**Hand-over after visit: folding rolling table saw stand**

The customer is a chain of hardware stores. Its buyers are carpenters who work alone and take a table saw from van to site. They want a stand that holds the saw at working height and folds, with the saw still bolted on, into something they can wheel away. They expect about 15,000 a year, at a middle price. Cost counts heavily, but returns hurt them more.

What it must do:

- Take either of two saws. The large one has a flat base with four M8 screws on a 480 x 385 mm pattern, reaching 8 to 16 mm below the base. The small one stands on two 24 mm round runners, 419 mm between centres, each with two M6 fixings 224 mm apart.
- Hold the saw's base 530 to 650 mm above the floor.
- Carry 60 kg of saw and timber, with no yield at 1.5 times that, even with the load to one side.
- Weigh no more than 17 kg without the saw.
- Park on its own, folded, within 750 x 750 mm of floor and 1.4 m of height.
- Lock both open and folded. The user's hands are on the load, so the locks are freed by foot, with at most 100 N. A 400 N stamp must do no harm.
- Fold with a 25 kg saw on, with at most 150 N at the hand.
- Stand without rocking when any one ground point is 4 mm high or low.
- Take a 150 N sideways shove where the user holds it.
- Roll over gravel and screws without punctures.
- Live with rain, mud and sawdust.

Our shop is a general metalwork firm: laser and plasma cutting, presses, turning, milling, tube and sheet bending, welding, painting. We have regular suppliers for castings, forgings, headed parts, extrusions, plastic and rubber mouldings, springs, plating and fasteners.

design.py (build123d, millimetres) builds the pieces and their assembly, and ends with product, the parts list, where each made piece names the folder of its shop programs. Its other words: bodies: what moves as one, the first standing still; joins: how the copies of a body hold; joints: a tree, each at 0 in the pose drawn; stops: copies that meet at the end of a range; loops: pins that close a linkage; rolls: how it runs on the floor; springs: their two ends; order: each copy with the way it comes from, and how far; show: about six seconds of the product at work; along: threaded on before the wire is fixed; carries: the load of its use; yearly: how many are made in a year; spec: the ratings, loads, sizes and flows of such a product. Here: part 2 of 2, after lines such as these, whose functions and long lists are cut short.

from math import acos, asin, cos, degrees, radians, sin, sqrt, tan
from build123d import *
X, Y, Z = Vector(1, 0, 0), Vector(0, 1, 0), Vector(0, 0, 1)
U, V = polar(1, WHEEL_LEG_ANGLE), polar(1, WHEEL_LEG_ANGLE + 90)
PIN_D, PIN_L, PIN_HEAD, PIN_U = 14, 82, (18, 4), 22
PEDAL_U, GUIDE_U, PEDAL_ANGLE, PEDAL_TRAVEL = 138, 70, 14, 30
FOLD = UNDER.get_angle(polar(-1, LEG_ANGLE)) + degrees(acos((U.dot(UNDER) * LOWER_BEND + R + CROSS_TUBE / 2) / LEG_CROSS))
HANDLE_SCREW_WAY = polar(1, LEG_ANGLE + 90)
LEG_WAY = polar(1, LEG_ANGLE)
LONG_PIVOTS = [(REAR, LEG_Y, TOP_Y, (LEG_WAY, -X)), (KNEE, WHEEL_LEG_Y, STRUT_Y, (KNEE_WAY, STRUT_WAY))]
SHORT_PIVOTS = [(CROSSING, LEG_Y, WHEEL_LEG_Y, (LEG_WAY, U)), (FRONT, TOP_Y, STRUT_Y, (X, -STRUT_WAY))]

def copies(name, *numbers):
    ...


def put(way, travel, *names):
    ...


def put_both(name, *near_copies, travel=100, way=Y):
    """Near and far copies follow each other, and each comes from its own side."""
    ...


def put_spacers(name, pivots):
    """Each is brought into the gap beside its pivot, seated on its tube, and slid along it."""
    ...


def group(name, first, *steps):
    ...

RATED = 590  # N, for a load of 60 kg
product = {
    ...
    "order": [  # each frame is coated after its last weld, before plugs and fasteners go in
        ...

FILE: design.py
        group("foot", "Screw M8x75-1", *put(Z, 90, "Washer M8-17", "Levelling foot-1", "Large washer M8-1", "Thin nut-1")),
        # Knobs and tyres are moulded onto their inserts, not pushed on
        *[group(f"knob {n}", f"Long nut-{n}", *put(Z, 20, f"Knob-{n}")) for n in (1, 2)],
        *[group(f"wheel {n}", f"Hub-{n}", *put(Y, 60, f"Tyre-{n}")) for n in (1, 2)],

        *[group(f"rail {n}", f"Rail-{n}", *put(-Z, 30, *copies("Rivet nut", 2 * n - 1, 2 * n)), *put_both("Rail plug", 2 * n - 1)) for n in (1, 2)],
        {"put": ["@legs"]}, *put(X, 500, "@wheel frame"), {"put": ["@strut"], "path": [-U * 16, Z * 400]}, *put(Z, 400, "@top frame"),
        *put_spacers("Long spacer", LONG_PIVOTS), *put_both("Long pivot bolt", 1, 3, travel=110),
        *put_spacers("Short spacer", SHORT_PIVOTS), *put_both("Short pivot bolt", 1, 3),
        *put_both("Washer M8", 1, 3, 5, 7, travel=20, way=-Y), *put_both("Lock nut M8", 1, 3, 5, 7, travel=15, way=-Y),
        *put(-X, 70, "@loop"), *put(Z, 50, *copies("Screw M6x45", 1, 2)), *put(-Z, 15, *copies("Lock nut M6", 1, 2)),
        *put(-Z, 80, "@foot", "Pad-3", "Washer M8-15", "Bolt M8x60-1"), *put(Z, 30, "Washer M8-16", "@knob 1", "@knob 2"),
        *put(LEG_WAY, 70, "Handle-1"), *put(HANDLE_SCREW_WAY, 50, *copies("Screw M8x45", 1, 2)),
        *put(-HANDLE_SCREW_WAY, 20, *copies("Lock nut M8", 14, 15)),
        *put_both("Washer M14", 1), *put_both("Wheel sleeve", 1), *put(-Y, 100, "@wheel 1"), *put(Y, 100, "@wheel 2"),
        *put_both("Wheel washer", 1), *put_both("Lock nut M8", 9),
        *put_both("Bracket", 1, travel=30), *put_both("Screw M8x45", 3, 5, travel=50), *put_both("Lock nut M8", 16, 18, travel=15, way=-Y),
        *put(Z, 60, "@rail 1", "@rail 2", *copies("Screw M8x45", 7, 8, 9, 10)), *put(-Z, 15, *copies("Lock nut M8", 20, 21, 22, 23)),
    ],
    "show": [{"move": {"pedal": pedal, "fold": fold, "roll": roll}, "seconds": seconds} for pedal, fold, roll, seconds in (
        (PEDAL_TRAVEL, 0, 0, 0.5), (PEDAL_TRAVEL, FOLD, 0, 2), (0, FOLD, 0, 0.3), (0, FOLD, 300, 1.2),
        (PEDAL_TRAVEL, FOLD, 300, 0.3), (PEDAL_TRAVEL, 0, 300, 1.6), (0, 0, 300, 0.3))],
    "carries": [{"on": ["Rail-1", "Rail-2"], "newtons": RATED}],
    "spec": {"grams": 14400, "work": [{"drive": "pedal", "by": "foot", "out": "slot.slide", "travel": PIN_D}],
             "loads": [{"joint": "pedal", "newtons": 400}, *[{"on": name, "newtons": RATED / 2, "way": -Z} for name in copies("Bracket", 1, 2)]]},
}
